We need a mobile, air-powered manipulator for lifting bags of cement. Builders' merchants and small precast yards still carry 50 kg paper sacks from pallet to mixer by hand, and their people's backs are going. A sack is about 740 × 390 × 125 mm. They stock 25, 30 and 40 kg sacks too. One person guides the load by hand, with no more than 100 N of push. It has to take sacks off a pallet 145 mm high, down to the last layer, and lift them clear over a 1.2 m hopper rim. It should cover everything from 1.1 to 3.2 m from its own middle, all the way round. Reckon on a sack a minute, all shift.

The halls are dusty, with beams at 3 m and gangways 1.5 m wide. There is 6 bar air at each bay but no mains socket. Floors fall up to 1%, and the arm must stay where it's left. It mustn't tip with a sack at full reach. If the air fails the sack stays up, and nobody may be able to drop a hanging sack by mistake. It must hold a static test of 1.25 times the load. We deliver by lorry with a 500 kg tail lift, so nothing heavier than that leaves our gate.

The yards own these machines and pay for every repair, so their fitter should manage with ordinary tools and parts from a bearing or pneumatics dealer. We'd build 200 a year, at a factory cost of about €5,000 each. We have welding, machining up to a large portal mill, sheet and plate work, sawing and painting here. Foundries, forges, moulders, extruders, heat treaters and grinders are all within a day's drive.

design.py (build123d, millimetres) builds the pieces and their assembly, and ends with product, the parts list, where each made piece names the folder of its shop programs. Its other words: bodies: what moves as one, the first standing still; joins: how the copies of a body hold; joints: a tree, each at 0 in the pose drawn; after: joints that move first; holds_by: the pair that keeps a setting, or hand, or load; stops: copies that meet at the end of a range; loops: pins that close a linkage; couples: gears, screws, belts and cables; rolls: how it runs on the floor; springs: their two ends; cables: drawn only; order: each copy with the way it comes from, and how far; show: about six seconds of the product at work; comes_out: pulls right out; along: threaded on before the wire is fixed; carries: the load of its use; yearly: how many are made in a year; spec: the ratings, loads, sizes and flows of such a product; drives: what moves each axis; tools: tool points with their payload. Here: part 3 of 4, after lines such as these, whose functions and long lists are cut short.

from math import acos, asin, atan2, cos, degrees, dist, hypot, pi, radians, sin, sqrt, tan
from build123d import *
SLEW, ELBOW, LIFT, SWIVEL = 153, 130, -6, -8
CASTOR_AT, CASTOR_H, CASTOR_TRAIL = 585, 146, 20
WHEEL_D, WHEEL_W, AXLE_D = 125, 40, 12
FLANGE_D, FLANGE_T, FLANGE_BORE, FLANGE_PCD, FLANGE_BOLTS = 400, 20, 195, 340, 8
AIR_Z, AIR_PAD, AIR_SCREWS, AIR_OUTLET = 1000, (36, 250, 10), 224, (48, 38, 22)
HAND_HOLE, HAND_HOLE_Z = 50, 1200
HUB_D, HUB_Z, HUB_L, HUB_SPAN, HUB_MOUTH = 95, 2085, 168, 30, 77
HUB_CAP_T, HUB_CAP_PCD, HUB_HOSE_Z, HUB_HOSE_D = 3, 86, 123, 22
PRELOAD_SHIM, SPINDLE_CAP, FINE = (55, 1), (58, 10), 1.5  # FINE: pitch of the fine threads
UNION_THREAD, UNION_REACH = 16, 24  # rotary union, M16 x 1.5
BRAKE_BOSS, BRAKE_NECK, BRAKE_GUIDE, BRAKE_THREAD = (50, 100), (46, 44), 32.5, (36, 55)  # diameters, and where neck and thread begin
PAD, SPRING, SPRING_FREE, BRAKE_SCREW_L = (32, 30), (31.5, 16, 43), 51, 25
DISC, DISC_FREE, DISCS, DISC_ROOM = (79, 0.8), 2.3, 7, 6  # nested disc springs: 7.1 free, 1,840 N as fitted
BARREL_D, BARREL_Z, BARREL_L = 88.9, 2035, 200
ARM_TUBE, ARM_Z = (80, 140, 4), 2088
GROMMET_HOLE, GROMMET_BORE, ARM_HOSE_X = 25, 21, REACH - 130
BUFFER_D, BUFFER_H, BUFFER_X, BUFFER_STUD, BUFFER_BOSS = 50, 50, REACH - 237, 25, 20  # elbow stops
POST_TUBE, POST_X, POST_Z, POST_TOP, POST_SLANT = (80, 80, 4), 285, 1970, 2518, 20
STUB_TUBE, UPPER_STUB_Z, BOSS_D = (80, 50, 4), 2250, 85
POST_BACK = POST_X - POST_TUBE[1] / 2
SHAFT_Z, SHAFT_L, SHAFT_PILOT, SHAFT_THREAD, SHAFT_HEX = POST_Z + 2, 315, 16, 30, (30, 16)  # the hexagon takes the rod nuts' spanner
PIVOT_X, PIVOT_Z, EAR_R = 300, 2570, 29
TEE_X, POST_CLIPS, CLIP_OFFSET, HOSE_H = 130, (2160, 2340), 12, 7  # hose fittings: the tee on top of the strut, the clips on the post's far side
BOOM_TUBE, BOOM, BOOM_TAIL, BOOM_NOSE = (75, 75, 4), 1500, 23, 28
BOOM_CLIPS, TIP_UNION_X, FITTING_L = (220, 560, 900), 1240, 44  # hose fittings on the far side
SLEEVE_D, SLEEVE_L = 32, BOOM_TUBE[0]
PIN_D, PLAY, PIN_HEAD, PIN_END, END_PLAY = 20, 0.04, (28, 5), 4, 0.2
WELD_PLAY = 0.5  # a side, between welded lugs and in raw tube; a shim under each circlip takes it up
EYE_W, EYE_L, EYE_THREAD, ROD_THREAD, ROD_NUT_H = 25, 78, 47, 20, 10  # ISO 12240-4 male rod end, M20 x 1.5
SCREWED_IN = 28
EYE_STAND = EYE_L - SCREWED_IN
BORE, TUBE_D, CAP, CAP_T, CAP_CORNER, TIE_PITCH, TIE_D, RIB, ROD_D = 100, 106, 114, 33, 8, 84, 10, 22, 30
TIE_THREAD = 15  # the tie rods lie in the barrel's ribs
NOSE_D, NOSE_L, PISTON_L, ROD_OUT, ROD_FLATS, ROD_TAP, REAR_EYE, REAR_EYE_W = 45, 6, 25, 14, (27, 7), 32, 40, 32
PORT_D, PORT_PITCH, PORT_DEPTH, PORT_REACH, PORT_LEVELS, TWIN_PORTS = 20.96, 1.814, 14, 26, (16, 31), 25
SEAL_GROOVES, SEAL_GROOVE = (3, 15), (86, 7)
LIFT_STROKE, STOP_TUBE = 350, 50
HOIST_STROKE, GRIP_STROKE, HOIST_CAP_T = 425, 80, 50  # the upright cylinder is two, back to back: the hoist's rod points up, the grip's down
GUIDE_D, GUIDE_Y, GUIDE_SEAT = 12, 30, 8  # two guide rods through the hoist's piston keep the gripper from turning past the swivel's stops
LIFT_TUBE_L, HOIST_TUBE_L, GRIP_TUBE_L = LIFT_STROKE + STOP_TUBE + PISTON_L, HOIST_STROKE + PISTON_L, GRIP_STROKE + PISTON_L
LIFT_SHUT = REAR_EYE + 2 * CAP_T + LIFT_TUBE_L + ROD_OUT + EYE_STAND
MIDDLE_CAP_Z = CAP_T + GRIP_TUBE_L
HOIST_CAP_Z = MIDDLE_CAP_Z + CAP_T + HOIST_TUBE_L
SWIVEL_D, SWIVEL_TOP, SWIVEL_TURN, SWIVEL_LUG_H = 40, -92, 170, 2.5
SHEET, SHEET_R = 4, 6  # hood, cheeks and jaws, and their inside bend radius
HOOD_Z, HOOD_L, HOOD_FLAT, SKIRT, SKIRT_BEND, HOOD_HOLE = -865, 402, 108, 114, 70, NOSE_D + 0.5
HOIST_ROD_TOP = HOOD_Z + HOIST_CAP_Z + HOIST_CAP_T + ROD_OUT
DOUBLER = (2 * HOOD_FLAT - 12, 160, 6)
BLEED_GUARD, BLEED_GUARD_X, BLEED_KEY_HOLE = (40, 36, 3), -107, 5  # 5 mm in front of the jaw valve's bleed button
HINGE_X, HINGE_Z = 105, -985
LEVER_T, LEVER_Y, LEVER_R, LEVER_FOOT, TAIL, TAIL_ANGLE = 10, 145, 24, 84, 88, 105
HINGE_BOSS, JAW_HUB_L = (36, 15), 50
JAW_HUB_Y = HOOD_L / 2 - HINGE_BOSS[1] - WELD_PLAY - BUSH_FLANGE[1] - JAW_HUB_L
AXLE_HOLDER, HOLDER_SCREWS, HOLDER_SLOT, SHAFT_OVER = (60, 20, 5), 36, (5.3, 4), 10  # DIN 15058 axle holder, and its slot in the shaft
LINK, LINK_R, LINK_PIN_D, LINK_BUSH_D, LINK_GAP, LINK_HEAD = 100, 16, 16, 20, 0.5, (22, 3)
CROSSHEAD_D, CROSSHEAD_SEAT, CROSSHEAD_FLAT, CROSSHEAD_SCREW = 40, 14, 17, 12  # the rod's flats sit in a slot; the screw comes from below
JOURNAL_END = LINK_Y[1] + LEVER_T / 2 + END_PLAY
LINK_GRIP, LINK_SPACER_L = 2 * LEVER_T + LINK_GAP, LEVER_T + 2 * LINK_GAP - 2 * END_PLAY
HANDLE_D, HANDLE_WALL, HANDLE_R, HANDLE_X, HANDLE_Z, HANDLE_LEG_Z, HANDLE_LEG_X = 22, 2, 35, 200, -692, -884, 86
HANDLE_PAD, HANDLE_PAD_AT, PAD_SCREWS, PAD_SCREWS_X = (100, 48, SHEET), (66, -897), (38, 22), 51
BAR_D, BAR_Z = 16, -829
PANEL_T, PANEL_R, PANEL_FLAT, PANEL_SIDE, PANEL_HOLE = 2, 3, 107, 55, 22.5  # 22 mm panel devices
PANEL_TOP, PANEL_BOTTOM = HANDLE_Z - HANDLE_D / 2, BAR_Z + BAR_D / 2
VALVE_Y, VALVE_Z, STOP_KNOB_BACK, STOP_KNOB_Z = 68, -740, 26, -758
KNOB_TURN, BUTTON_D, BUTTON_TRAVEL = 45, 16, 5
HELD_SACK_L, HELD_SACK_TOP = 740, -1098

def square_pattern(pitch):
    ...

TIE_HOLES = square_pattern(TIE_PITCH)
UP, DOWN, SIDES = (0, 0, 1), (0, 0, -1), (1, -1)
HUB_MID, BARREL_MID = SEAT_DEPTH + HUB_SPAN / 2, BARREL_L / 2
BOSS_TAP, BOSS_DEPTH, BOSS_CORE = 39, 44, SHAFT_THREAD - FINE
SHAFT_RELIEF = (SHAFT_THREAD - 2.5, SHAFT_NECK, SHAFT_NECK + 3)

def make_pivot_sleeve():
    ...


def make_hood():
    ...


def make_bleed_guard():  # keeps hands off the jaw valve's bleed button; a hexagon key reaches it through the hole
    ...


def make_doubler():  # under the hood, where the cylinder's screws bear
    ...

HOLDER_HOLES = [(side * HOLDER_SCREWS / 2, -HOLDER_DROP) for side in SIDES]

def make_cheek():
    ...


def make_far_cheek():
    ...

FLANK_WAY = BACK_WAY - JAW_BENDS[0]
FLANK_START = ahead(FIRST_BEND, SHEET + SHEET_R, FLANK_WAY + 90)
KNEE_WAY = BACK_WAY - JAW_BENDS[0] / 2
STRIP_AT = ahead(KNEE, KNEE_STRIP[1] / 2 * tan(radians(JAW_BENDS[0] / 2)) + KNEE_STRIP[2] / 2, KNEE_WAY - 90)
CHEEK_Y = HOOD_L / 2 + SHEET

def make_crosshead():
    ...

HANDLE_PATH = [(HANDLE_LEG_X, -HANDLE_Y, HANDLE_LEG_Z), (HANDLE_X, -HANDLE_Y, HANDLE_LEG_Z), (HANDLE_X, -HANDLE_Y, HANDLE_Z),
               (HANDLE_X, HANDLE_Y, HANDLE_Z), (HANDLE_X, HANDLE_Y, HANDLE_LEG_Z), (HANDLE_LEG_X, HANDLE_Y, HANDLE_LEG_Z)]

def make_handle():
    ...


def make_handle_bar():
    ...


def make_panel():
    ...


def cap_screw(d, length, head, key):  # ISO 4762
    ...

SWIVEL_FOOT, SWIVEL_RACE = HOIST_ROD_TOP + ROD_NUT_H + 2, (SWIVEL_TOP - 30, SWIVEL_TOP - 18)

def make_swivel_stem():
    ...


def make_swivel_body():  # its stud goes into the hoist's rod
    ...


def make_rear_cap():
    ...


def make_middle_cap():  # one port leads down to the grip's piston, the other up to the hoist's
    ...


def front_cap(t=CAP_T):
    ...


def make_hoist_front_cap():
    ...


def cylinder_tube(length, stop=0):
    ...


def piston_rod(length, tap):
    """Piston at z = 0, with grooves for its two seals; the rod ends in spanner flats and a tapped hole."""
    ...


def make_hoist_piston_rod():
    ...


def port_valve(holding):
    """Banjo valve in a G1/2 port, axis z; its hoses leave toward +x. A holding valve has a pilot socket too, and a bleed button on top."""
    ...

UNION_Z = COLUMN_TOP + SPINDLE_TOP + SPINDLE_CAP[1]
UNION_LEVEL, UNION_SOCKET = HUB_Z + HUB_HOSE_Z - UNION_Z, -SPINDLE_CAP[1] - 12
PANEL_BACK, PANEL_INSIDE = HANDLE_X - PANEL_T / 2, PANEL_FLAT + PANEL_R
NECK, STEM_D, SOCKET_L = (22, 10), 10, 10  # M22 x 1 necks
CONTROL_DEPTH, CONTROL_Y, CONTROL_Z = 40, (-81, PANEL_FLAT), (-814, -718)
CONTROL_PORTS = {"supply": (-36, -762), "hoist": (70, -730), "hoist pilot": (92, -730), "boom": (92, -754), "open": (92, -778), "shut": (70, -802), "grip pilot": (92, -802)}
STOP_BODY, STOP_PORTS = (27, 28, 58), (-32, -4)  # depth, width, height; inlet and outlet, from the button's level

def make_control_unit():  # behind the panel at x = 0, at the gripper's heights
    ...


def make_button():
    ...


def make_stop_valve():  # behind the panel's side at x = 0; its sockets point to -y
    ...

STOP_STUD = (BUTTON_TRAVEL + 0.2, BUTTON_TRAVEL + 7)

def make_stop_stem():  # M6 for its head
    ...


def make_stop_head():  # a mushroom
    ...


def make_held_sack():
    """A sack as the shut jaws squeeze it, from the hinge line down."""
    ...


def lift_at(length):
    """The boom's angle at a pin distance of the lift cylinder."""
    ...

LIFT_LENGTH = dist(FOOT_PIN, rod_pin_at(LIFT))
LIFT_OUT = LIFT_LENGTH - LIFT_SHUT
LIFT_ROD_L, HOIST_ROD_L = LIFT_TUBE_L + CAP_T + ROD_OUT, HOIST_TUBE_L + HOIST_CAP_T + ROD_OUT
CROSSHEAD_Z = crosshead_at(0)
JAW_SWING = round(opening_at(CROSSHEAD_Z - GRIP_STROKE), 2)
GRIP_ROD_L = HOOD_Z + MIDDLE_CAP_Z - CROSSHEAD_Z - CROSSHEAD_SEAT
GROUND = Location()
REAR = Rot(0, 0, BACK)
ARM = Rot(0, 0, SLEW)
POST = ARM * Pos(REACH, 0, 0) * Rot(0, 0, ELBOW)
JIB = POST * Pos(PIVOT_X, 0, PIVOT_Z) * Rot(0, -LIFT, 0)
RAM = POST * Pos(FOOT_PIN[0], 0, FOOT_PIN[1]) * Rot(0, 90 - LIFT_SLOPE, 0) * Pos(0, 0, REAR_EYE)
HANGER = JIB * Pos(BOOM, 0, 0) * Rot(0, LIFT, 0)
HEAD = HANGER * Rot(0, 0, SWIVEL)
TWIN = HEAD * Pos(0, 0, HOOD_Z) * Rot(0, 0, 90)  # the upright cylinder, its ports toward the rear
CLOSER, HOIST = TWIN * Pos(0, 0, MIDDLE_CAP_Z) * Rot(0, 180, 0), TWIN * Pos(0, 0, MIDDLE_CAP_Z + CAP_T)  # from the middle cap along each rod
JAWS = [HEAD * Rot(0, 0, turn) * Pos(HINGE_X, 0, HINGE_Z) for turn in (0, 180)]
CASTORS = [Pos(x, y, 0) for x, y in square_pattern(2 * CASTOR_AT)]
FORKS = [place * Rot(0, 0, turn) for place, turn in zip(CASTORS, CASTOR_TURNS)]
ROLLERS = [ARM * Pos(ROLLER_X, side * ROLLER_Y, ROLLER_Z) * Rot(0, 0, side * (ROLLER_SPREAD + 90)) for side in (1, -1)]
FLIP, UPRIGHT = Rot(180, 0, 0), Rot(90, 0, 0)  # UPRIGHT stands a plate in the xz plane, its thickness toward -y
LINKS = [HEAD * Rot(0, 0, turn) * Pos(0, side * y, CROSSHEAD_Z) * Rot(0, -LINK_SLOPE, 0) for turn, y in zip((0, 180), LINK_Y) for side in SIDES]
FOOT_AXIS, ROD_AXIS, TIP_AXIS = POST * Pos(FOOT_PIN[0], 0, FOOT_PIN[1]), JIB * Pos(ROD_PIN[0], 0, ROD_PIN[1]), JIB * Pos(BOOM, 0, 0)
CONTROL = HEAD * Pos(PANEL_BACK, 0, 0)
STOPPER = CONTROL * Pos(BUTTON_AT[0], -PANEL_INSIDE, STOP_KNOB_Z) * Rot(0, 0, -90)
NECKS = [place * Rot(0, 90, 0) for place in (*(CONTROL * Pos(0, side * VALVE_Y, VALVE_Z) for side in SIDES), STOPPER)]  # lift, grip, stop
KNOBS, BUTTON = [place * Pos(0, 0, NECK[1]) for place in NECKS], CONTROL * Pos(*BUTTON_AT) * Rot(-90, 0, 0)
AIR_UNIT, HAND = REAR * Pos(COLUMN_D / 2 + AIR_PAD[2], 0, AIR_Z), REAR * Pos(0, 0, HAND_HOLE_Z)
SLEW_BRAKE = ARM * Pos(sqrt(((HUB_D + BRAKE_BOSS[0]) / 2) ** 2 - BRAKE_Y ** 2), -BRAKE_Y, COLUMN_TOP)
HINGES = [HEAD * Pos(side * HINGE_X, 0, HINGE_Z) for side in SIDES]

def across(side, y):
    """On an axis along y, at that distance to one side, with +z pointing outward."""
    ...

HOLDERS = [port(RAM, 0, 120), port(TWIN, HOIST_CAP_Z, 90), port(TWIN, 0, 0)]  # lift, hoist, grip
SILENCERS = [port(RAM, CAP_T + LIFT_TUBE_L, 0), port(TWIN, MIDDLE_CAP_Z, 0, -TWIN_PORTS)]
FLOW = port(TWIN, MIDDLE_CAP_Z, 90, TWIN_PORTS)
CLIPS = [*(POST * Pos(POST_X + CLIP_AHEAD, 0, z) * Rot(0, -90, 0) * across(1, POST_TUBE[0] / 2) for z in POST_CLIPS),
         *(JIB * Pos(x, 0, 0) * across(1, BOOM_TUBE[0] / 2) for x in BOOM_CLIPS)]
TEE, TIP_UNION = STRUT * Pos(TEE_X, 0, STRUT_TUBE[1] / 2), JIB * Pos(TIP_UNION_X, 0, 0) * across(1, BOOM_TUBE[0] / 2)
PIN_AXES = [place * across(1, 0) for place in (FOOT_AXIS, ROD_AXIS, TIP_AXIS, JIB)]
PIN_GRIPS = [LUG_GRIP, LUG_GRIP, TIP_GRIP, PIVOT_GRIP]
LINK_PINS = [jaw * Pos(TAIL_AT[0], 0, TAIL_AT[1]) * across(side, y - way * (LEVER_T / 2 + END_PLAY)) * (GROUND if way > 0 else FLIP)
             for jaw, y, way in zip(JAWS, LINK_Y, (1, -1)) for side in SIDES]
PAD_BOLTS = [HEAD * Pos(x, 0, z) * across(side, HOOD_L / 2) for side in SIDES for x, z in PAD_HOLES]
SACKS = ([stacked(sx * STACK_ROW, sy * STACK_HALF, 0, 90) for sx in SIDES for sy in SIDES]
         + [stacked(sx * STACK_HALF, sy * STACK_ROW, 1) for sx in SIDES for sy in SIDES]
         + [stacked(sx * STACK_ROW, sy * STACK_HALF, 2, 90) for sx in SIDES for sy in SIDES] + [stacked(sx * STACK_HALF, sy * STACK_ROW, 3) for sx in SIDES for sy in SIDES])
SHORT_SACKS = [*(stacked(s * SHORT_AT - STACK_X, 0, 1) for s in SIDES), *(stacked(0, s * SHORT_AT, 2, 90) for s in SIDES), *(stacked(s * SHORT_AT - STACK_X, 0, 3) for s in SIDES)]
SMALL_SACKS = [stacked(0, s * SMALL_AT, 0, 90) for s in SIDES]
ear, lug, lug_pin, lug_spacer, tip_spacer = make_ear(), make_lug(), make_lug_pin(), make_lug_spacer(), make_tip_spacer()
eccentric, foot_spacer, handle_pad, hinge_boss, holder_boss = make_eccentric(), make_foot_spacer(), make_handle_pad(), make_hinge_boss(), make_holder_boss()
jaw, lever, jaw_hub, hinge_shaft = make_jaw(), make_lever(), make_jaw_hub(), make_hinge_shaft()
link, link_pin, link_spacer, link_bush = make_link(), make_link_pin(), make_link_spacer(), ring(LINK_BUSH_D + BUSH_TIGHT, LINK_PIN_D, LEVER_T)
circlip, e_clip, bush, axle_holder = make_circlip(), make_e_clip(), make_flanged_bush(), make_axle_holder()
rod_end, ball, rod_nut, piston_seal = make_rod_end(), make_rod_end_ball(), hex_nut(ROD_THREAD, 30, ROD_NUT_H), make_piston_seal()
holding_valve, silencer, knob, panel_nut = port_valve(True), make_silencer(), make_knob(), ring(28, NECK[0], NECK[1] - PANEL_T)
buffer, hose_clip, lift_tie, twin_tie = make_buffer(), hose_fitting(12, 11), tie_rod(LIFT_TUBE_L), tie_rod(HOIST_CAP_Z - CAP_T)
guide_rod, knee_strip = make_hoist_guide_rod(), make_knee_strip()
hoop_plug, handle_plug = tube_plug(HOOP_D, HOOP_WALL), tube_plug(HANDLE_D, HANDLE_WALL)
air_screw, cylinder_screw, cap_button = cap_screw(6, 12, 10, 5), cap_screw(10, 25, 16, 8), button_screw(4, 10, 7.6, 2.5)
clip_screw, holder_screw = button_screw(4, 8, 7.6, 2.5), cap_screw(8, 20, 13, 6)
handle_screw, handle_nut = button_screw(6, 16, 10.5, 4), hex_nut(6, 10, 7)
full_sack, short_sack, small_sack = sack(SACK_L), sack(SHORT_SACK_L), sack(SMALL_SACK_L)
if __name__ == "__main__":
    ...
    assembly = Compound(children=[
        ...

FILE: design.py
        JIB * across(1, -SLEEVE_L / 2) * make_pivot_sleeve(),  # Pivot sleeve-1
        *[JIB * across(s, SLEEVE_L / 2) * bush for s in SIDES],  # Flanged bush
        *[ROD_AXIS * across(s, EYE_W / 2 + WELD_PLAY / 2) * lug_spacer for s in SIDES],  # Lug spacer
        *[FOOT_AXIS * across(s, REAR_EYE_W / 2 + WELD_PLAY / 2) * foot_spacer for s in SIDES],  # Foot spacer
        *[TIP_AXIS * across(s, EYE_W / 2 + WELD_PLAY / 2) * tip_spacer for s in SIDES],  # Tip spacer
        *[place * ball for place in (ROD_AXIS, TIP_AXIS)],  # Rod end ball
        *[place * rod_end for place in (RAM * Pos(0, 0, LIFT_LENGTH - REAR_EYE), HANGER)],  # Rod end
        RAM * Pos(0, 0, LIFT_LENGTH - REAR_EYE - EYE_STAND) * rod_nut,  # Rod nut-1
        RAM * make_rear_cap(),  # Lift rear cap-1
        RAM * Pos(0, 0, CAP_T) * cylinder_tube(LIFT_TUBE_L, STOP_TUBE),  # Lift tube-1
        RAM * Pos(0, 0, CAP_T + LIFT_TUBE_L) * front_cap(),  # Lift front cap-1
        *[RAM * Pos(x, y, CAP_T) * lift_tie for x, y in TIE_HOLES],  # Lift tie rod
        RAM * Pos(0, 0, CAP_T + LIFT_OUT) * piston_rod(LIFT_ROD_L, ROD_THREAD),  # Lift piston rod-1
        *[RAM * Pos(0, 0, CAP_T + LIFT_OUT + z) * piston_seal for z in SEAL_GROOVES],  # Lift piston seal
        *[place * holding_valve for place in HOLDERS],  # Holding valve
        *[place * silencer for place in SILENCERS],  # Silencer
        FLOW * port_valve(False),  # Flow valve-1
        HANGER * Pos(0, 0, -EYE_STAND) * rod_nut,  # Rod nut-2
        HANGER * make_swivel_stem(),  # Swivel stem-1
        HEAD * make_swivel_body(),  # Swivel body-1
        HEAD * Pos(0, 0, HOIST_ROD_TOP) * rod_nut,  # Rod nut-3
        HOIST * make_hoist_piston_rod(),  # Hoist piston rod-1
        *[HOIST * Pos(0, s * GUIDE_Y, 0) * guide_rod for s in SIDES],  # Hoist guide rod
        *[HOIST * Pos(0, 0, z) * piston_seal for z in SEAL_GROOVES],  # Hoist piston seal
        HOIST * Pos(0, 0, HOIST_TUBE_L) * make_hoist_front_cap(),  # Hoist front cap-1
        HOIST * cylinder_tube(HOIST_TUBE_L),  # Hoist tube-1
        TWIN * Pos(0, 0, MIDDLE_CAP_Z) * make_middle_cap(),  # Middle cap-1
        CLOSER * cylinder_tube(GRIP_TUBE_L),  # Grip tube-1
        CLOSER * Pos(0, 0, GRIP_TUBE_L) * front_cap(),  # Grip front cap-1
        *[TWIN * Pos(x, y, CAP_T) * twin_tie for x, y in TIE_HOLES],  # Twin tie rod
        CLOSER * piston_rod(GRIP_ROD_L, CROSSHEAD_SCREW),  # Grip piston rod-1
        *[CLOSER * Pos(0, 0, z) * piston_seal for z in SEAL_GROOVES],  # Grip piston seal
        *[HEAD * Pos(x, y, HOOD_Z - SHEET - DOUBLER[2]) * FLIP * cylinder_screw for x, y in TIE_HOLES],  # Cylinder screw
        HEAD * Pos(0, 0, HOOD_Z) * FLIP * make_hood(),  # Hood-1
        HEAD * Pos(0, 0, HOOD_Z - SHEET) * FLIP * make_doubler(),  # Doubler-1
        HEAD * Pos(BLEED_GUARD_X, 0, HOOD_Z) * Plane.YZ.location * make_bleed_guard(),  # Bleed guard-1
        HEAD * Rot(0, 0, 180) * Pos(0, CHEEK_Y, HOOD_Z) * UPRIGHT * make_cheek(),  # Cheek-1
        HEAD * Pos(0, CHEEK_Y, HOOD_Z) * UPRIGHT * make_far_cheek(),  # Far cheek-1
        *[place * Pos(0, HINGE_BOSS[1] - HOOD_L / 2, 0) * UPRIGHT * hinge_boss for place in HINGES],  # Hinge boss
        *[place * Pos(0, HOOD_L / 2, 0) * UPRIGHT * holder_boss for place in HINGES],  # Holder boss
        *[HEAD * Pos(HANDLE_PAD_AT[0], s * (CHEEK_Y + HANDLE_PAD[2] / 2) + HANDLE_PAD[2] / 2, HANDLE_PAD_AT[1]) * UPRIGHT * handle_pad for s in SIDES],  # Handle pad
        *[place * Pos(0, 0, SHEET + HANDLE_PAD[2]) * handle_screw for place in PAD_BOLTS],  # Handle screw
        *[place * FLIP * handle_nut for place in PAD_BOLTS],  # Handle nut
        HEAD * make_handle(),  # Handle-1
        *[HEAD * Pos(*end) * Rot(0, -90, 0) * handle_plug for end in (HANDLE_PATH[0], HANDLE_PATH[-1])],  # Handle plug
        HEAD * Pos(HANDLE_X, 0, BAR_Z) * Rot(0, 0, 90) * make_handle_bar(),  # Handle bar-1
        HEAD * Pos(HANDLE_X + PANEL_T / 2, 0, PANEL_TOP) * Rot(0, 0, -90) * UPRIGHT * make_panel(),  # Panel-1
        CONTROL * make_control_unit(),  # Control unit-1
        *[place * knob for place in KNOBS[:2]],  # Knob
        BUTTON * make_button(),  # Button-1
        STOPPER * make_stop_valve(),  # Stop valve-1
        KNOBS[2] * make_stop_stem(),  # Stop stem-1
        KNOBS[2] * make_stop_head(),  # Stop head-1
        *[place * Pos(0, 0, PANEL_T) * panel_nut for place in NECKS],  # Panel nut
        *[place * across(1, 0) * hinge_shaft for place in HINGES],  # Hinge shaft
        *[place * Pos(0, CHEEK_Y + AXLE_HOLDER[2], 0) * UPRIGHT * axle_holder for place in HINGES],  # Axle holder
        *[place * Pos(x, 0, z) * across(1, CHEEK_Y + AXLE_HOLDER[2]) * holder_screw for place in HINGES for x, z in HOLDER_HOLES],  # Holder screw
        *[place * Pos(FLANK_START[0], 0, FLANK_START[1]) * Rot(0, -FLANK_WAY, 0) * FLIP * jaw for place in JAWS],  # Jaw
        *[place * Pos(0, s * LEVER_Y + LEVER_T / 2, 0) * UPRIGHT * lever for place in JAWS for s in SIDES],  # Lever
        *[place * Pos(STRIP_AT[0], 0, STRIP_AT[1]) * Rot(0, -KNEE_WAY, 0) * Rot(0, 0, 90) * knee_strip for place in JAWS],  # Knee strip
        *[place * across(s, JAW_HUB_Y) * jaw_hub for place in JAWS for s in SIDES],  # Jaw hub
        *[place * across(s, JAW_HUB_Y + JAW_HUB_L) * bush for place in JAWS for s in SIDES],  # Flanged bush
        *[place * across(s, JAW_HUB_Y) * FLIP * bush for place in JAWS for s in SIDES],  # Flanged bush
        HEAD * Pos(0, 0, CROSSHEAD_Z) * UPRIGHT * make_crosshead(),  # Crosshead-1
        HEAD * Pos(0, 0, CROSSHEAD_Z - CROSSHEAD_FLAT) * FLIP * cap_screw(CROSSHEAD_SCREW, 50, 18, 10),  # Crosshead screw-1
        *[place * Pos(0, LEVER_T / 2, 0) * UPRIGHT * link for place in LINKS],  # Link
        *[place * Pos(x, LEVER_T / 2, 0) * UPRIGHT * link_bush for place in LINKS for x in (0, LINK)],  # Link bush
        *[HEAD * Pos(0, 0, CROSSHEAD_Z) * across(s, LEVER_Y - LINK_SPACER_L / 2) * link_spacer for s in SIDES],  # Link spacer
        *[place * link_pin for place in LINK_PINS],  # Link pin
        *[place * Pos(0, 0, LINK_GRIP + 2 * END_PLAY + 0.025) * e_clip for place in LINK_PINS],  # E-clip
        *[HEAD * Pos(0, 0, CROSSHEAD_Z) * across(s, JOURNAL_END + 0.025) * e_clip for s in SIDES],  # E-clip
        *[place * full_sack for place in SACKS],  # Sack
        *[place * short_sack for place in SHORT_SACKS],  # Short sack
        *[place * small_sack for place in SMALL_SACKS],  # Small sack
        HEAD * Pos(0, 0, HINGE_Z) * make_held_sack(),  # Held sack-1
    ])

# ================================================================ the product
def at(frame, *point):
    return [round(v, 3) for v in (frame * Pos(*point)).position]


def way(frame, *direction):
    return [round(v, 6) for v in (frame * Pos(*direction)).position - frame.position]


def each(piece, *numbers):
    return [f"{piece}-{n}" for n in (range(1, numbers[0] + 1) if len(numbers) == 1 else numbers)]


def made(material, finish, **more):
    return {"material": material, "finish": finish, **more}


def bought(name, finish, material, grams, *threads, **more):
    return {"bought": name, "finish": finish, "material": material, "grams": grams, **({"threads": list(threads)} if threads else {}), **more}


def thread(male, d, pitch, start, end):
    return {"male": male, "d": d, "pitch": pitch, "from": list(start), "to": list(end)}


def hinge(name, on, moves, frame, axis, **more):
    return {"name": name, "type": "hinge", "on": on, "moves": moves, "at": at(frame, 0, 0, 0), "axis": way(frame, *axis), **more}


def slide(name, on, moves, frame, axis, travel):
    return {"name": name, "type": "slide", "on": on, "moves": moves, "at": at(frame, 0, 0, 0), "axis": way(frame, *axis), "range": [0, travel]}

def put(copies, frame=GROUND, direction=UP, travel=60):
    return {"put": [copies] if isinstance(copies, str) else copies, "from": way(frame, *direction), "travel": travel}


def group(name, first, *steps):
    return {"group": name, "steps": [{"put": [first] if isinstance(first, str) else first}, *steps]}


def pinned(pin, number):
    """A main pin goes in from its head's side, and its shim and circlip from the other."""
    place, grip = PIN_AXES[number - 1], PIN_GRIPS[number - 1]
    return [put(pin, place, DOWN, grip + 10), put(f"Shim-{number}", place, UP, 10), put(f"Circlip-{number}", place, UP, 10)]


def hose(d, *corners):
    """A polyurethane hose through corners (body, frame, x, y, z), bent round each at a little over three diameters."""
    spots = [Vector(at(frame, *point)) for _, frame, *point in corners]
    ways = [(b - a).normalized() for a, b in zip(spots, spots[1:])]
    through = [(corners[0][0], spots[0], ways[0])]
    for (body, *_), spot, before, after in zip(corners[1:], spots[1:], ways, ways[1:]):
        setback = 3.15 * d * tan(radians(before.get_angle(after) / 2))
        through += [(body, spot - before * setback, before)] + [(body, spot + after * setback, after)] * (setback > 0.5)
    through.append((corners[-1][0], spots[-1], ways[-1]))
    return {"d": d, "finish": "#d8dadc plastic", "through": [[body, [round(v, 2) for v in spot], [round(v, 4) for v in aim]] for body, spot, aim in through]}


def on(body, frame, *points):
    return [(body, frame, *point) for point in points]


RED, BLACK, BRIGHT = "#c8231e paint", "black paint", "zinc steel"
S235, S355, C45, CRMO, FREE = "mild steel S235", "structural steel S355", "steel C45", "alloy steel 42CrMo4", "free-cutting steel 11SMnPb30"
SHAFTING, BEARING_STEEL = "hardened shaft steel", "bearing steel 100Cr6"
LIFTER = "air cylinder 100 x 350, profile barrel, 50 stop tube, end cushions, rear eye, female rod end, 10 bar"
TWINNED = "back-to-back air cylinder 100 x 425 + 80, the long stroke non-rotating on two inner guide rods, profile barrel, end cushions, female rod ends, 10 bar"
SWIVELLER = "ball-bearing load swivel M20 x 1.5, 10 kN, turning 340 degrees between stops"
UNION = "rotary air union for 10 mm hose, M16 x 1.5 bulkhead, push-in sockets, 10 bar"
CONTROLLER = "air balancer control unit G1/4: up-down and grip valves, second-hand button, air relay, two pressure limiters, release interlock"
STOP_VALVE = "mushroom stop valve 3/2, latching, with push-in sockets and an M22 x 1 neck"
CASTOR = "swivel castor, nylon wheel 125 x 40, plate 115 x 100, 700 kg"
TAPER, EYE = "tapered roller bearing 32009 X, 45 x 75 x 20", "spherical rod end 20, M20 x 1.5 male"
DOUBLE_ROW = "double-row ball bearing 3204-2RS, 20 x 47 x 20.6"
PORT_STUD = thread(True, PORT_D, PORT_PITCH, (0, 0, 0), (0, 0, 3 - PORT_DEPTH))
MADE = {
    **{name: made(S235, RED) for name in (
        "Frame rail", "Cross member", "Outer tie", "Inner tie", "Deck", "Column seat", "Castor pad", "Hoop post", "Hoop bar", "Foot flange", "Gusset",
        "Brake peg", "Keeper", "Buffer boss", "Doubler", "Bleed guard", "Air pad", "Hub cap", "End cap", "Handle", "Handle bar", "Handle pad", "Panel", "Hood",
        "Cheek", "Far cheek", "Hinge boss", "Holder boss")},
    **{name: made(S355, RED) for name in (
        "Column", "Column head", "Top plate", "Track ring", "Hub", "Arm tube", "Barrel", "Chord", "Brace", "Drop post", "Post", "Stub", "Lower boss", "Strut", "Ear", "Lug",
        "Boom", "Pivot sleeve", "Jaw", "Lever", "Jaw hub")},
    **{name: made(CRMO, "blackened steel") for name in ("Lug pin", "Tip pin", "Pivot pin", "Link pin")},
    **{name: made(FREE, "blackened steel") for name in ("Lug spacer", "Tip spacer", "Link spacer", "Foot spacer")},
    "Spindle": made(CRMO, "steel"),
    "Spindle cap": made(S355, "blackened steel", threads=[thread(False, UNION_THREAD, FINE, (0, 0, 0), (0, 0, SPINDLE_CAP[1]))]),
    "Brake boss": made(S355, RED, threads=[thread(False, BRAKE_THREAD[0], FINE, (0, 0, BRAKE_THREAD[1]), (0, 0, BRAKE_BOSS[1]))]),
    "Upper boss": made(S355, RED, threads=[thread(False, SHAFT_THREAD, FINE, (0, 0, SHAFT_PILOT + 3), (0, 0, BOSS_TAP))]),
    "Elbow shaft": made(CRMO, "blackened steel", threads=[thread(True, SHAFT_THREAD, FINE, (0, 0, SHAFT_RELIEF[2]), (0, 0, SHAFT_L))]),
    "Seal ring": made(C45, "blackened steel"),
    "Roller block": made(S235, BLACK),
    "Roller plate": made(S355, BLACK),
    "Eccentric": made(C45, "blackened steel"),
    "Brake ring": made(S235, "blackened steel"),
    "Roller": made(C45, BRIGHT),
    "Hinge shaft": made(SHAFTING, "blackened steel"),
    "Crosshead": made(CRMO, "blackened steel"),
    "Link": made(S355, "blackened steel"),
    "Knee strip": made(S235, RED),
}


def cap_of(unit, grams, t=CAP_T, ports=(0,), nuts=TIE_HOLES):
    return bought(unit, "#202022 paint", "aluminium A380", grams, *[thread(False, PORT_D, PORT_PITCH, (x, CAP / 2, CAP_T / 2), (x, CAP / 2 - PORT_DEPTH, CAP_T / 2)) for x in ports],
                  *[thread(False, TIE_D, 1.5, (x, y, 0), (x, y, t)) for x, y in nuts])


def tie_of(unit, length):
    return bought(unit, BRIGHT, C45, round(0.62 * (length + 2 * TIE_THREAD)), *[thread(True, TIE_D, 1.5, (0, 0, z), (0, 0, z + TIE_THREAD)) for z in (-TIE_THREAD, length)])


def cylinder_parts(name, unit, tube_l, rod_l, cap, rod_thread=(ROD_THREAD, FINE)):
    """The barrel weighs 5.8 g a mm, the rod 5.55, and its piston 450 g."""
    return {
        f"{name} front cap": cap,
        f"{name} tube": bought(unit, "aluminium", "aluminium 6063-T6", round(5.8 * tube_l, -1)),
        f"{name} piston rod": bought(unit, "chrome", C45, round(450 + 5.55 * (rod_l - PISTON_L), -1), thread(False, *rod_thread, (0, 0, rod_l), (0, 0, rod_l - ROD_TAP))),
        f"{name} piston seal": bought(unit, "black rubber", "rubber NBR", 15),
    }


def sack_of(kg):  # paper round cement
    return bought(f"paper sack of cement, {kg} kg", "#dcc493 paint", "card", 1000 * kg, prop=True)


BOUGHT = {
    **cylinder_parts("Lift", LIFTER, LIFT_TUBE_L, LIFT_ROD_L, cap_of(LIFTER, 950)),
    **cylinder_parts("Hoist", TWINNED, HOIST_TUBE_L, HOIST_ROD_L, cap_of(TWINNED, 1450, HOIST_CAP_T)),
    **cylinder_parts("Grip", TWINNED, GRIP_TUBE_L, GRIP_ROD_L, cap_of(TWINNED, 950), (CROSSHEAD_SCREW, 1.75)),
    "Lift rear cap": cap_of(LIFTER, 1150),
    "Middle cap": cap_of(TWINNED, 1050, ports=(TWIN_PORTS, -TWIN_PORTS), nuts=()),
    "Lift tie rod": tie_of(LIFTER, LIFT_TUBE_L),
    "Twin tie rod": tie_of(TWINNED, HOIST_CAP_Z - CAP_T),
    "Hoist guide rod": bought(TWINNED, "chrome", C45, 410),
    "Castor plate": bought(CASTOR, RED, S235, 620),
    "Castor fork": bought(CASTOR, RED, S235, 520),
    "Castor wheel": bought(CASTOR, "#dcdcd2 plastic", "PA6", 380),
    "Bearing cone": bought(TAPER, "steel", BEARING_STEEL, 230),
    "Bearing cup": bought(TAPER, "steel", BEARING_STEEL, 110),
    "Swivel stem": bought(SWIVELLER, BRIGHT, C45, 280, thread(False, ROD_THREAD, FINE, (0, 0, -EYE_STAND), (0, 0, -EYE_STAND - ROD_TAP))),
    "Swivel body": bought(SWIVELLER, BRIGHT, C45, 650, thread(True, ROD_THREAD, FINE, (0, 0, SWIVEL_FOOT), (0, 0, HOIST_ROD_TOP - SCREWED_IN))),
    "Rod end": bought(EYE, BRIGHT, C45, 280, thread(True, ROD_THREAD, FINE, (0, 0, EYE_THREAD - EYE_L), (0, 0, -EYE_L))),
    "Rod end ball": bought(EYE, "chrome", BEARING_STEEL, 90),
    "Roller bearing inner": bought(DOUBLE_ROW, "steel", BEARING_STEEL, 50),
    "Roller bearing outer": bought(DOUBLE_ROW, "steel", BEARING_STEEL, 110),
    "Shaft seal": bought("rotary shaft seal 55 x 75 x 8, NBR", "black rubber", "rubber NBR", 30),
    "Preload shim": bought("shim ring DIN 988 45 x 55 x 1, chosen from 0.8 to 1.2 at assembly", "steel", "spring steel", 6),
    "Union stem": bought(UNION, BRIGHT, "brass CW617N", 75, thread(True, UNION_THREAD, FINE, (0, 0, 0), (0, 0, -SPINDLE_CAP[1]))),
    "Union ring": bought(UNION, BRIGHT, "brass CW617N", 70),
    "Brake pad": bought("moulded friction plug 32 x 30", "black plastic", "bakelite", 40),  # a resin-bound friction compound
    "Brake spring": bought(f"die spring ISO 10243 red, 32 x {SPRING_FREE} free, 252 N/mm", "#c8231e paint", "spring steel", 110),
    "Brake screw": bought("socket set screw M36 x 1.5 x 25 with locking patch", "blackened steel", C45, 160, thread(True, BRAKE_THREAD[0], FINE, (0, 0, 0), (0, 0, -BRAKE_SCREW_L))),
    "Brake lining": bought("moulded friction ring 88 x 77 x 3", "black plastic", "bakelite", 8),  # a resin-bound friction compound
    "Disc spring": bought(f"preload disc spring 79 x 55.5 x 0.8, {DISC_FREE} high when free", "blackened steel", "spring steel", 15, flexible=True),
    "Grease nipple": bought("grease nipple DIN 71412 A M6", BRIGHT, FREE, 3, thread(True, 6, 1, (0, 0, 0), (0, 0, -5.5))),
    "Buffer": bought("rubber buffer 50 x 50 with M10 stud", "black rubber", "rubber NR", 150, thread(True, 10, 1.5, (0, 0, 0), (0, 0, -BUFFER_STUD))),
    "Grommet": bought("rubber grommet for a 25 mm hole", "black rubber", "rubber EPDM", 4),
    "Hoop plug": bought("ribbed end plug for 32 mm tube", "#c8231e plastic", "TPE", 4),
    "Handle plug": bought("ribbed end plug for 22 mm tube", "#c8231e plastic", "TPE", 2),
    "Hand hole plug": bought("blind rubber grommet for a 50 mm hole", "black rubber", "rubber EPDM", 22),
    "Hose clip": bought("nylon twin clip for hoses to 10 mm", "black plastic", "PA6", 3),
    "Supply tee": bought("push-in tee 10 x 6 x 10 with mounting hole", "black plastic", "PBT-GF30", 16),
    "Tip union": bought("twin push-in union, 10 to 8 and 8 to 8, with mounting hole", "black plastic", "PBT-GF30", 24),
    "Shim": bought("shim ring DIN 988 20 x 28 x 1", "steel", "spring steel", 2),
    "Support washer": bought("support washer DIN 988 S 20 x 28 x 2", "steel", "spring steel", 5),
    "Circlip": bought("circlip DIN 471 20 x 1.2", "blackened steel", "spring steel", 1.3, flexible=True),
    "E-clip": {"bought": "DIN6799 12"},
    "Flanged bush": bought("sintered bronze flanged bush 20 x 24 x 22", "bronze", "sintered bronze", 24),
    "Link bush": bought("sintered bronze bush 16 x 20 x 10", "bronze", "sintered bronze", 8),
    "Axle holder": bought("axle holder DIN 15058 20 x 5", "blackened steel", S235, 42),
    "Air unit": bought("air service unit G1/2: coupling, lockable exhaust valve, filter, regulator 6 bar and gauge", "#c9ccce paint", "aluminium A380", 1100),
    "Holding valve": bought("pilot-operated check valve G1/2 with flow control and manual bleed", "#202022 paint", "brass CW617N", 165, PORT_STUD),
    "Silencer": bought("exhaust throttle with silencer G1/2", "#202022 paint", "brass CW617N", 60, PORT_STUD),
    "Flow valve": bought("banjo flow control valve G1/2", "#202022 paint", "brass CW617N", 95, PORT_STUD),
    "Control unit": bought(CONTROLLER, "aluminium", "aluminium 6061-T6", 1400, *[thread(True, NECK[0], 1, (0, y, VALVE_Z), (NECK[1], y, VALVE_Z)) for y in (VALVE_Y, -VALVE_Y)]),
    "Knob": bought(CONTROLLER, "black plastic", "PA6", 5),
    "Button": bought(CONTROLLER, "black plastic", "PA6", 4),
    "Stop valve": bought(STOP_VALVE, "aluminium", "aluminium A380", 120, thread(True, NECK[0], 1, (0, 0, 0), (NECK[1], 0, 0))),
    "Stop stem": bought(STOP_VALVE, BRIGHT, "brass CW617N", 14, thread(True, 6, 1, (0, 0, STOP_STUD[0]), (0, 0, STOP_STUD[1]))),
    "Stop head": bought("mushroom head 30 mm, M6", "black plastic", "PA6", 6, thread(False, 6, 1, (0, 0, STOP_STUD[0]), (0, 0, STOP_STUD[1] + 2))),
    "Panel nut": bought("panel ring nut M22 x 1", "black plastic", "PA6", 3, thread(False, NECK[0], 1, (0, 0, 0), (0, 0, NECK[1] - PANEL_T))),
    **{name: {"bought": size} for name, size in {
        "Castor bolt": "ISO4017 M10x16", "Foot bolt": "ISO4017 M16x40", "Foot washer": "ISO7089 M16", "Air screw": "ISO4762 M6x12",
        "Cap screw": "ISO7380 M4x10", "Spindle screw": "ISO4762 M6x20", "Lock screw": "ISO4026 M10x16", "Clip screw": "ISO7380 M4x8",
        "Rod nut": "ISO4035 M20x1.5", "Cylinder screw": "ISO4762 M10x25", "Crosshead screw": "ISO4762 M12x50", "Holder screw": "ISO4762 M8x20",
        "Handle screw": "ISO7380 M6x16", "Handle nut": "ISO7040 M6",
        "Roller bolt": "ISO4017 M12x90", "Roller washer": "ISO7089 M12", "Roller nut": "ISO7040 M12"}.items()},
    # The stacked sacks, 870 kg at 1.45 kg/l, are also the ballast, without which the machine tips: all of them stay on while it works
    # With them it tips at 115 kg in the jaws at full reach, on its lightest side; the hoist pays out at 77, or 90 with friction
    "Sack": sack_of(40), "Short sack": sack_of(30), "Small sack": sack_of(25), "Held sack": sack_of(50),
}

# MIG fillet and butt welds.
WELDS = [
    *[(f"Frame rail-{k}", f"Frame rail-{k % 4 + 1}") for k in range(1, 5)],
    *[(f"Cross member-{c}", f"Frame rail-{k}") for c in (1, 2) for k in (1, 3)],
    *[(f"Outer tie-{k}", other) for k in range(1, 5) for other in (f"Cross member-{(k + 1) // 2}", f"Frame rail-{2 if k < 3 else 4}")],
    *[(f"Inner tie-{k}", f"Cross member-{c}") for k in (1, 2) for c in (1, 2)],
    *[("Deck-1", tube) for tube in each("Frame rail", 4) + each("Cross member", 2) + each("Outer tie", 4)],
    *[("Column seat-1", tube) for tube in each("Cross member", 2) + each("Inner tie", 2)],
    *[(f"Castor pad-{k}", f"Frame rail-{r}") for k in range(1, 5) for r in (k, (k - 2) % 4 + 1)],
    *[(post, other) for post in each("Hoop post", 2) for other in ("Deck-1", "Hoop bar-1")],
    *[("Column-1", other) for other in ("Foot flange-1", "Column head-1", "Air pad-1")], ("Column head-1", "Track ring-1"), ("Column head-1", "Top plate-1"),
    ("Brake boss-1", "Hub-1"), ("Brake peg-1", "Stub-2"), ("Doubler-1", "Hood-1"), ("Bleed guard-1", "Hood-1"), *zip(each("Keeper", 4), ("Lug-2", "Lug-4", "Boom-1", "Ear-2")),
    *[(gusset, other) for gusset in each("Gusset", FLANGE_BOLTS) for other in ("Column-1", "Foot flange-1")],
    *[("Arm tube-1", other) for other in ("Hub-1", "Barrel-1", "Chord-1", "Drop post-1", "Brake boss-1", "Buffer boss-1")], ("Chord-1", "Barrel-1"), ("Chord-1", "Brace-1"),
    *[("Drop post-1", other) for other in ("Brace-1", "End cap-1", "Roller block-1")],
    *[(plate, other) for plate in each("Roller plate", 2) for other in ("Roller block-1", "Drop post-1")],
    *[("Post-1", other) for other in ("Stub-1", "Stub-2", "Strut-1", "End cap-2", "Ear-1", "Ear-2", "Lug-1", "Lug-2")],
    ("Stub-1", "Lower boss-1"), ("Stub-2", "Upper boss-1"), *[("Strut-1", other) for other in ("Upper boss-1", "Ear-1", "Ear-2")],
    *[("Boom-1", other) for other in ("Pivot sleeve-1", "Lug-3", "Lug-4")],
    *[(cheek, other) for cheek, boss in (("Cheek-1", "Hinge boss"), ("Far cheek-1", "Holder boss")) for other in ("Hood-1", *each(boss, 2))],
    *[(pad, "Handle-1") for pad in each("Handle pad", 2)],
    ("Handle bar-1", "Handle-1"), ("Panel-1", "Handle-1"), ("Panel-1", "Handle bar-1"),
    *[(f"Lever-{k}", other) for k in range(1, 5) for other in (f"Jaw-{(k + 1) // 2}", f"Knee strip-{(k + 1) // 2}", f"Jaw hub-{k}")], *zip(each("Knee strip", 2), each("Jaw", 2)),
]
PRESSED = [
    *[(ring_, "Hub-1") for ring_ in ("Bearing cup-1", "Bearing cup-2", "Shaft seal-1")],
    *[(ring_, "Barrel-1") for ring_ in ("Bearing cup-3", "Bearing cup-4", "Shaft seal-2", "Shaft seal-3")],
    *[(f"Roller bearing outer-{k}", f"Roller-{(k + 1) // 2}") for k in range(1, 5)],
    ("Flanged bush-1", "Pivot sleeve-1"), ("Flanged bush-2", "Pivot sleeve-1"), *[(f"Flanged bush-{k + end}", f"Jaw hub-{k}") for k in range(1, 5) for end in (2, 6)],
    *[(f"Link bush-{k}", f"Link-{(k + 1) // 2}") for k in range(1, 9)],
    *[(plug, "Hoop bar-1") for plug in each("Hoop plug", 2)], *[(plug, "Handle-1") for plug in each("Handle plug", 2)],
    ("Spindle-1", "Top plate-1"), ("Spindle-1", "Track ring-1"),
]
GLUED = [("Brake lining-1", "Brake ring-1")]
SNAPPED = [
    *zip(each("Circlip", 4), [*each("Lug pin", 2), "Tip pin-1", "Pivot pin-1"]), *zip(each("E-clip", 6), [*each("Link pin", 4), "Crosshead-1", "Crosshead-1"]),
    ("Grommet-1", "Arm tube-1"), ("Hand hole plug-1", "Column-1"),
]
LAYERS = [[*each("Sack", 1, 2, 3, 4), *each("Small sack", 2)], [*each("Sack", 5, 6, 7, 8), *each("Short sack", 2)],
          [*each("Sack", 9, 10, 11, 12), *each("Short sack", 3, 4)], [*each("Sack", 13, 14, 15, 16), *each("Short sack", 5, 6)]]
STACKED = [
    *[(copy, "Deck-1") for copy in LAYERS[0]],
    *[(f"Sack-{k + 4}", f"Sack-{k}") for k in range(1, 13)], *[(f"Sack-{k + 4}", f"Small sack-{2 - k % 2}") for k in range(1, 5)],
    *[(f"Short sack-{(k + 1) // 2}", f"Sack-{k}") for k in range(1, 5)], *[(f"Sack-{k + 8}", f"Short sack-{(k + 1) // 2}") for k in range(1, 5)],
    *[(f"Short sack-{4 - k % 2}", f"Sack-{k + 4}") for k in range(1, 5)],
    *[(f"Sack-{k + 12}", f"Short sack-{4 - k % 2}") for k in range(1, 5)], *[(f"Short sack-{(k + 9) // 2}", f"Sack-{k + 8}") for k in range(1, 5)],
]


def rod_copies(name):
    return [f"{name} piston rod-1", *each(f"{name} piston seal", 2)]


def jaw_copies(k):
    return [f"Jaw-{k}", f"Knee strip-{k}", *[f"{piece}-{n}" for piece in ("Lever", "Jaw hub", "Link pin", "E-clip") for n in (2 * k - 1, 2 * k)], *each("Flanged bush", *(2 * k + n for n in (1, 2, 5, 6)))]


POST_CORNER = (POST_BACK + 2 * POST_TUBE[2], POST_TUBE[0] / 2 - 2 * POST_TUBE[2])
FOLD = 180 - degrees(atan2(POST_CORNER[1], POST_CORNER[0]) + asin((ARM_TUBE[0] / 2 + BUFFER_H + 2 * POST_TUBE[2]) / hypot(*POST_CORNER)))
ELBOW_RANGE = [round(-FOLD - ELBOW, 2), round(FOLD - ELBOW, 2)]
LIFT_RANGE = [round(lift_at(LIFT_SHUT) - LIFT, 2), round(lift_at(LIFT_SHUT + LIFT_STROKE) - LIFT, 2)]
SWIVEL_RANGE = [-SWIVEL_TURN - SWIVEL, SWIVEL_TURN - SWIVEL]
HANGER_RANGE = {"turn": [-54, 111], "tilt": [-13, 13], "lean": [-13, 13]}  # it hangs plumb on its ball, and can swing until it meets the boom
PITCH = (0, -1, 0)
DISC_PACK, JAW_NAMES = each("Disc spring", DISCS), ("front jaw", "rear jaw")
LIFT_BARREL = ["Lift tube-1", "Lift rear cap-1", "Lift front cap-1", *each("Lift tie rod", 4)]
TWIN_BARREL = ["Hoist tube-1", "Hoist front cap-1", "Middle cap-1", "Grip tube-1", "Grip front cap-1", *each("Twin tie rod", 4), *each("Hoist guide rod", 2)]
BARS, LIFT_BARS, HOIST_BARS, PAYLOAD = 6, 4.7, 1.75, 50
PISTON_AREA, RING_AREA = pi * BORE ** 2 / 4, pi * (BORE ** 2 - ROD_D ** 2) / 4
HOIST_AREA = RING_AREA - 2 * pi * GUIDE_D ** 2 / 4
LEAST_LEVER = 1 / radians(lift_at(LIFT_SHUT + LIFT_STROKE) - lift_at(LIFT_SHUT + LIFT_STROKE - 1))  # of the lift cylinder about the boom's pivot, at full stroke
LIFT_TORQUE, HOIST_PULL, GRIP_PULL = LIFT_BARS / 10 * PISTON_AREA * LEAST_LEVER / 1000, HOIST_BARS / 10 * HOIST_AREA, BARS / 10 * RING_AREA
MID_SACK = at(HEAD, 0, 0, HELD_SACK_TOP - 80)
SACK_FREE, SACK_SETTLES = 300, 39  # until the sack is out of the open jaws, and down to the floor from the lowest position
ARM_HOSE_Z, FITTING_END = HUB_Z + HUB_HOSE_Z, FITTING_L / 2
BEHIND = [-CAP / 2 - level for level in PORT_LEVELS]  # the hoses' planes behind the upright cylinder
COIL_X, COIL_Y, COIL_D, COIL_TOP, COIL_PITCH, COIL_TURNS = -130, 55, 56, -230, 56, 8
STOP_Y = STOP_BODY[0] / 2 - PANEL_INSIDE


def outlet(name, *further):
    """A socket of the control unit and the hose's first corners, each (x, y, z), or x alone on the socket's line."""
    y, z = CONTROL_PORTS[name]
    return on("gripper", HEAD, *[(p, y, z) if isinstance(p, (int, float)) else p for p in (PANEL_BACK - CONTROL_DEPTH - SOCKET_L, *further)])


def valve_socket(body, valve, k, *further):
    """A port valve's main (0) or pilot (1) socket, and points further out on its line."""
    return on(body, valve, *[(PORT_REACH + x, 0, PORT_LEVELS[k]) for x in (0, *further)])


def along_boom(side):
    """Round the outside of the pivot and through the boom's clips to the tip union."""
    y = BOOM_TUBE[0] / 2 + HOSE_H
    return on("boom", JIB, *[(x, y + out, side * CLIP_OFFSET) for x, out in ((60, 22), (BOOM_CLIPS[0] - 60, 0), (TIP_UNION_X - FITTING_END, 0))])


def coil(side, first, last):
    """From the tip union down behind the hoist, and round a coil, by quarter turns, that stretches with its stroke."""
    corners = [(COIL_X + x, COIL_Y - y) for x, y in square_pattern(COIL_D)]
    start = on("boom", TIP_UNION, *[(x, -side * CLIP_OFFSET, HOSE_H) for x in (FITTING_END, BOOM - TIP_UNION_X + corners[first][0])])
    return start + on("hoist rod", HEAD, (*corners[first], COIL_TOP + 80)) + [
        ("hoist rod" if k < last / 2 else "gripper", HEAD, *corners[k % 4], COIL_TOP - (k - first) * COIL_PITCH / 4) for k in range(first, last + 1)]


product = {
    "name": "Pneumatic sack manipulator",
    "yearly": 200,
    "pieces": {**{name: {"folder": name.lower().replace(" ", "_"), **piece} for name, piece in MADE.items()}, **BOUGHT},
    "bodies": {
        "frame": ["Frame rail-1"],
        "arm": ["Arm tube-1", "Hub-1", "Hub cap-1", *each("Cap screw", 3), "Barrel-1", "Chord-1", "Brace-1", "Drop post-1", "End cap-1", *each("Bearing cup", 4),
                *each("Shaft seal", 3), *each("Grease nipple", 2), "Buffer boss-1", *each("Buffer", 2), "Grommet-1", "Roller block-1", *each("Roller plate", 2),
                *each("Roller bearing inner", 4), *each("Support washer", 2), *each("Eccentric", 2), *each("Roller bolt", 2), *each("Roller washer", 2), *each("Roller nut", 2),
                "Brake boss-1", "Brake pad-1", "Brake spring-1", "Brake screw-1"],
        "union": ["Union ring-1"],
        **{f"roller {k}": [f"Roller-{k}", *each("Roller bearing outer", 2 * k - 1, 2 * k)] for k in (1, 2)},
        "post": ["Post-1", "End cap-2", *each("Stub", 2), "Lower boss-1", "Upper boss-1", "Strut-1", *each("Ear", 2), *each("Lug", 2), "Elbow shaft-1", "Seal ring-1",
                 "Lock screw-1", *each("Bearing cone", 3, 4), *each("Hose clip", 2), "Supply tee-1", *each("Clip screw", 1, 2, 6), "Lug pin-1", "Pivot pin-1", *each("Circlip", 1, 4),
                 *each("Shim", 1, 4), *each("Keeper", 1, 4), *each("Foot spacer", 2), "Brake lining-1", "Brake ring-1", "Brake peg-1", *DISC_PACK],
        "boom": ["Boom-1", "Pivot sleeve-1", *each("Flanged bush", 2), *each("Lug", 3, 4), *each("Lug spacer", 2), *each("Tip spacer", 2),
                 *each("Hose clip", 3, 4, 5), "Tip union-1", *each("Clip screw", 3, 4, 5, 7),
                 *each("Rod end ball", 2), "Lug pin-2", "Tip pin-1", *each("Circlip", 2, 3), *each("Shim", 2, 3), *each("Keeper", 2, 3)],
        "lift cylinder": [*LIFT_BARREL, "Holding valve-1", "Silencer-1"],
        "lift rod": [*rod_copies("Lift"), "Rod end-1", "Rod nut-1"],
        "hanger": ["Rod end-2", "Rod nut-2", "Swivel stem-1"],
        "hoist rod": [*rod_copies("Hoist"), "Swivel body-1", "Rod nut-3"],
        "gripper": ["Hood-1", "Doubler-1", "Bleed guard-1", "Cheek-1", "Far cheek-1", *each("Hinge boss", 2), *each("Holder boss", 2), *TWIN_BARREL, *each("Holding valve", 2, 3), "Silencer-2",
                    "Flow valve-1", *each("Cylinder screw", 4), "Handle-1", "Handle bar-1", *each("Handle pad", 2), *each("Handle screw", 8), *each("Handle nut", 8),
                    *each("Handle plug", 2), "Panel-1", "Control unit-1", "Stop valve-1", *each("Panel nut", 3), *each("Hinge shaft", 2), *each("Axle holder", 2), *each("Holder screw", 4)],
        "lift knob": ["Knob-1"], "grip knob": ["Knob-2"], "second hand": ["Button-1"], "stop": ["Stop stem-1", "Stop head-1"],
        "crosshead": [*rod_copies("Grip"), "Crosshead-1", "Crosshead screw-1", *each("Link spacer", 2), *each("E-clip", 5, 6)],
        **{name: jaw_copies(k) for k, name in enumerate(JAW_NAMES, 1)},
        **{f"link {k}": [f"Link-{k}", *each("Link bush", 2 * k - 1, 2 * k)] for k in range(1, 5)},
        **{f"{part} {k}": [f"Castor {part}-{k}"] for k in range(1, 5) for part in ("fork", "wheel")},
        "sack": ["Held sack-1"],
    },
    "joins": [[*pair, how] for pairs, how in ((WELDS, "weld"), (PRESSED, "press"), (GLUED, "glue"), (SNAPPED, "snap"), (STACKED, "rests")) for pair in pairs],
    "joints": [
        hinge("slew", "frame", "arm", Pos(0, 0, HUB_Z + HUB_MID), UP, holds_by=["Brake pad-1", "Top plate-1"]),  # all round, as the air crosses by the rotary union
        hinge("union", "frame", "union", Pos(0, 0, ARM_HOSE_Z), UP),
        hinge("elbow", "arm", "post", POST * Pos(0, 0, BARREL_Z + BARREL_MID), UP, range=ELBOW_RANGE, holds_by=["Brake lining-1", "Barrel-1"]),
        hinge("lift", "post", "boom", JIB, PITCH, range=LIFT_RANGE),
        {**hinge("hanger", "boom", "hanger", TIP_AXIS, PITCH, range=HANGER_RANGE, holds_by="load"), "type": "ball"},
        hinge("swivel", "hanger", "hoist rod", HEAD * Pos(0, 0, SWIVEL_RACE[1]), UP, range=SWIVEL_RANGE),
        slide("hoist", "hoist rod", "gripper", HOIST * Pos(0, 0, HOIST_TUBE_L + HOIST_CAP_T), DOWN, HOIST_STROKE),
        slide("grip", "gripper", "crosshead", TWIN, DOWN, GRIP_STROKE),
        *[hinge(name, "gripper", name, place, UP, range=[-KNOB_TURN, KNOB_TURN]) for name, place in zip(("lift knob", "grip knob"), KNOBS)],  # sprung to the middle
        slide("second hand", "gripper", "second hand", BUTTON, DOWN, BUTTON_TRAVEL),
        slide("stop", "gripper", "stop", KNOBS[2], DOWN, BUTTON_TRAVEL),
        *[hinge(name, "gripper", name, place, PITCH, range=[0, JAW_SWING]) for name, place in zip(JAW_NAMES, JAWS)],
        *[hinge(f"link {k}", "crosshead", f"link {k}", place, PITCH) for k, place in enumerate(LINKS, 1)],
        hinge("cylinder foot", "post", "lift cylinder", FOOT_AXIS, PITCH),
        {"name": "lift stroke", "type": "slide", "on": "lift cylinder", "moves": "lift rod", "at": at(RAM, 0, 0, 2 * CAP_T + LIFT_TUBE_L), "axis": way(RAM, *UP),
         "range": [round(-LIFT_OUT, 2), round(LIFT_STROKE - LIFT_OUT, 2)]},
        *[hinge(f"roller {k}", "arm", f"roller {k}", place, UP) for k, place in enumerate(ROLLERS, 1)],
        *[hinge(f"castor {k}", "frame", f"fork {k}", place * Pos(0, 0, 131), UP) for k, place in enumerate(CASTORS, 1)],
        *[hinge(f"wheel {k}", f"fork {k}", f"wheel {k}", place * Pos(CASTOR_TRAIL, 0, WHEEL_D / 2), PITCH) for k, place in enumerate(FORKS, 1)],
        {"name": "sack", "type": "slide", "on": "gripper", "moves": "sack", "at": MID_SACK, "axis": list(DOWN), "range": [0, SACK_FREE], "comes_out": True,
         "holds_by": "load", "after": {"grip": GRIP_STROKE}},  # it lies loose on the shut jaws, and is left behind when they open
    ],
    "loops": [
        {"between": ["lift rod", "boom"], "at": at(ROD_AXIS, 0, 0, 0), "axis": way(JIB, *PITCH)},  # a ball that works as a hinge
        *[{"between": [f"link {k}", JAW_NAMES[(k - 1) // 2]], "at": at(place, LINK, 0, 0), "axis": way(place, *PITCH)} for k, place in enumerate(LINKS, 1)],
    ],
    "couples": [{"follows": "union", "drive": "slew", "ratio": 1, "cable": True}],  # the hose in the arm takes the union's ring round
    "springs": [{"copy": "Brake spring-1", "from": ["arm", at(SLEW_BRAKE, 0, 0, PAD[1])], "to": ["arm", at(SLEW_BRAKE, 0, 0, PAD[1] + SPRING[2])]}],
    "stops": [
        *[{"joint": "elbow", "at": end, "between": ["Post-1", copy]} for end, copy in zip(ELBOW_RANGE, ("Buffer-2", "Buffer-1"))],
        *[{"joint": "swivel", "at": end, "between": ["Swivel stem-1", "Swivel body-1"]} for end in SWIVEL_RANGE],
        *[{"joint": name.lower(), "at": end, "between": [f"{name} piston rod-1", cap]}
          for name, stroke in (("Hoist", HOIST_STROKE), ("Grip", GRIP_STROKE)) for end, cap in ((0, "Middle cap-1"), (stroke, f"{name} front cap-1"))],
    ],
    "drives": [  # rated: less a tenth for the seals. The brakes are the holding valves, which hold against the load only
        {"joint": joint, "by": [f"{name} tube-1", f"{name} piston rod-1"], "rated": round(0.9 * peak), "peak": round(peak), "speed": speed, "brake": True}
        for joint, name, peak, speed in (("lift", "Lift", LIFT_TORQUE, 12), ("hoist", "Hoist", HOIST_PULL, 300), ("grip", "Grip", GRIP_PULL, 95))
    ],
    "tools": [{"on": "Hood-1", "at": MID_SACK, "payload_kg": PAYLOAD}],
    "rolls": {"along": [1, 0, 0], "wheels": [[f"wheel {k}", f"Castor wheel-{k}"] for k in range(1, 5)]},
    # The machine is all air, without wires or boards
    # 6 bar rail: works supply, air unit, rotary union, 10 mm hose to the boom's tip, coil, stop valve, control unit. There is no reservoir: the air unit's
    # lockable valve vents every hose. The holding valves then keep boom, hoist and jaws as they are, and their bleed buttons let each go.
    # Lift line, limited to 4.7 bar: the lift knob fills or vents it; let go, the air relay holds the pressure, and the load floats by the handle.
    # It feeds the hoist, 3 l a stroke, through a limiter at 1.75 bar: that lifts the empty gripper at 0.65 bar and the sack at 1.35, and pays out above 123 kg.
    # With the hoist drawn in, the lift cylinder, 2.7 l a stroke, takes over at 1.7 to 4.1 bar. Both sink by weight, and their other sides breathe through throttles.
    # Their holding valves are piloted open by the supply; the stop valve vents the control unit, which shuts the lift line and the hoist's pilot.
    # Grip cylinder, 0.6 l a stroke at 6 bar: it has air only while one hand holds the grip knob and the other the button. The "open" line pilots its holding valve.
    # The hose at the elbow is cut 150 longer than it is drawn, for the swing of that joint
    "cables": [
        hose(10, *on("frame", AIR_UNIT, AIR_OUTLET, (*AIR_OUTLET[:2], 110), (AIR_OUTLET[0], 0, HAND_HOLE_Z - AIR_Z)), *on("frame", GROUND, (0, 0, HAND_HOLE_Z), (0, 0, UNION_Z + UNION_SOCKET))),
        hose(10, ("union", ARM, UNION_REACH, 0, ARM_HOSE_Z), *on("arm", ARM, (200, 0, ARM_HOSE_Z), (500, 0, ARM_Z + 12), (ARM_HOSE_X - 400, 0, ARM_Z + 12),
                     (ARM_HOSE_X - 100, 0, ARM_HOSE_Z - 3), (ARM_HOSE_X, 0, ARM_HOSE_Z - 3), (ARM_HOSE_X, 0, UPPER_STUB_Z + 75)),
             *on("post", POST, (-22, 58, UPPER_STUB_Z + 95), (-12, -CLIP_OFFSET, UPPER_STUB_Z + 95)), *on("post", TEE, (-45, -CLIP_OFFSET, HOSE_H), (-FITTING_END, -CLIP_OFFSET, HOSE_H))),
        hose(10, *on("post", TEE, (FITTING_END, -CLIP_OFFSET, HOSE_H), (60, -CLIP_OFFSET, HOSE_H), (170, 66, HOSE_H + 5)), ("post", POST, PIVOT_X - 30, 66, PIVOT_Z + 14), *along_boom(1)),
        hose(6, *on("post", TEE, (FITTING_END - 8, CLIP_OFFSET, HOSE_H), (FITTING_END - 8, 56, HOSE_H)), *on("post", CLIPS[1], (90, -CLIP_OFFSET, HOSE_H)),
             ("post", CLIPS[0], -45, -CLIP_OFFSET, HOSE_H), *valve_socket("lift cylinder", HOLDERS[0], 1, 116)[::-1]),
        hose(8, *valve_socket("lift cylinder", HOLDERS[0], 0, 92), ("post", CLIPS[0], -45, CLIP_OFFSET, HOSE_H), ("post", CLIPS[1], 60, CLIP_OFFSET, HOSE_H),
             ("post", POST, POST_X, 66, POST_TOP - 60), ("post", POST, POST_X, 66, PIVOT_Z - CLIP_OFFSET), *along_boom(-1)),
        hose(8, *coil(-1, 0, 4 * COIL_TURNS), *outlet("boom", -40, (-90, 96, -700))[::-1]),
        hose(8, *coil(1, 2, 4 * COIL_TURNS + 4), *on("gripper", HEAD, (-100, 70, -754), (100, 70, -754), (100, STOP_Y, STOP_KNOB_Z + STOP_PORTS[0])),
             ("gripper", STOPPER, -STOP_BODY[0] / 2, -STOP_BODY[1] / 2 - SOCKET_L, STOP_PORTS[0])),
        hose(8, *outlet("supply", 118, (118, STOP_Y, STOP_KNOB_Z + STOP_PORTS[1])), ("gripper", STOPPER, -STOP_BODY[0] / 2, -STOP_BODY[1] / 2 - SOCKET_L, STOP_PORTS[1])),
        *[hose(d, *outlet(name, -10 - 15 * k, (BEHIND[k], 70 + 22 * k, -600)), *valve_socket("gripper", HOLDERS[1], k, 200)[::-1]) for k, (name, d) in enumerate((("hoist", 8), ("hoist pilot", 6)))],
        *[hose(d, *outlet(name, 60, (-10, 70 + 22 * k, HOOD_Z + CAP_T / 2)), *valve_socket("gripper", HOLDERS[2], k, 44 + 22 * k)[::-1]) for k, (name, d) in enumerate((("shut", 8), ("grip pilot", 6)))],
        hose(8, *outlet("open", BEHIND[0], (BEHIND[0], TWIN_PORTS, CONTROL_PORTS["open"][1])), *valve_socket("gripper", FLOW, 0)),
    ],
    "order": [
        group("platform", "Frame rail-1", *[put(rail) for rail in each("Frame rail", 2, 3, 4)], put(each("Cross member", 2)), put(each("Outer tie", 4) + each("Inner tie", 2)),
              put("Column seat-1"), put("Deck-1"), put(each("Castor pad", 4), direction=DOWN), put(each("Hoop post", 2)), put("Hoop bar-1")),
        {"put": ["@platform"]}, put("Hoop plug-1", direction=(0, 1, 0), travel=20), put("Hoop plug-2", direction=(0, -1, 0), travel=20),
        *[put([f"Castor {part}-{k}" for part in ("plate", "fork", "wheel")], direction=DOWN) for k in range(1, 5)],
        put(each("Castor bolt", 16), direction=DOWN, travel=20),
        group("column head", "Column head-1", put("Track ring-1", direction=DOWN, travel=110), put("Top plate-1")),
        group("column", "Column-1", put("Foot flange-1", direction=DOWN), put(each("Gusset", FLANGE_BOLTS), travel=100), put("@column head"),
              put("Air pad-1", REAR, (1, 0, 0)), put("Spindle-1", travel=260)),
        put("@column"), put(each("Foot washer", FLANGE_BOLTS)), put(each("Foot bolt", FLANGE_BOLTS)),
        *[put(layer, travel=600) for layer in (*LAYERS[:2], LAYERS[2][:4])],
        put("Short sack-3", direction=(0, 1, 0), travel=500), put("Short sack-4", direction=(0, -1, 0), travel=500), put(LAYERS[3], travel=600),
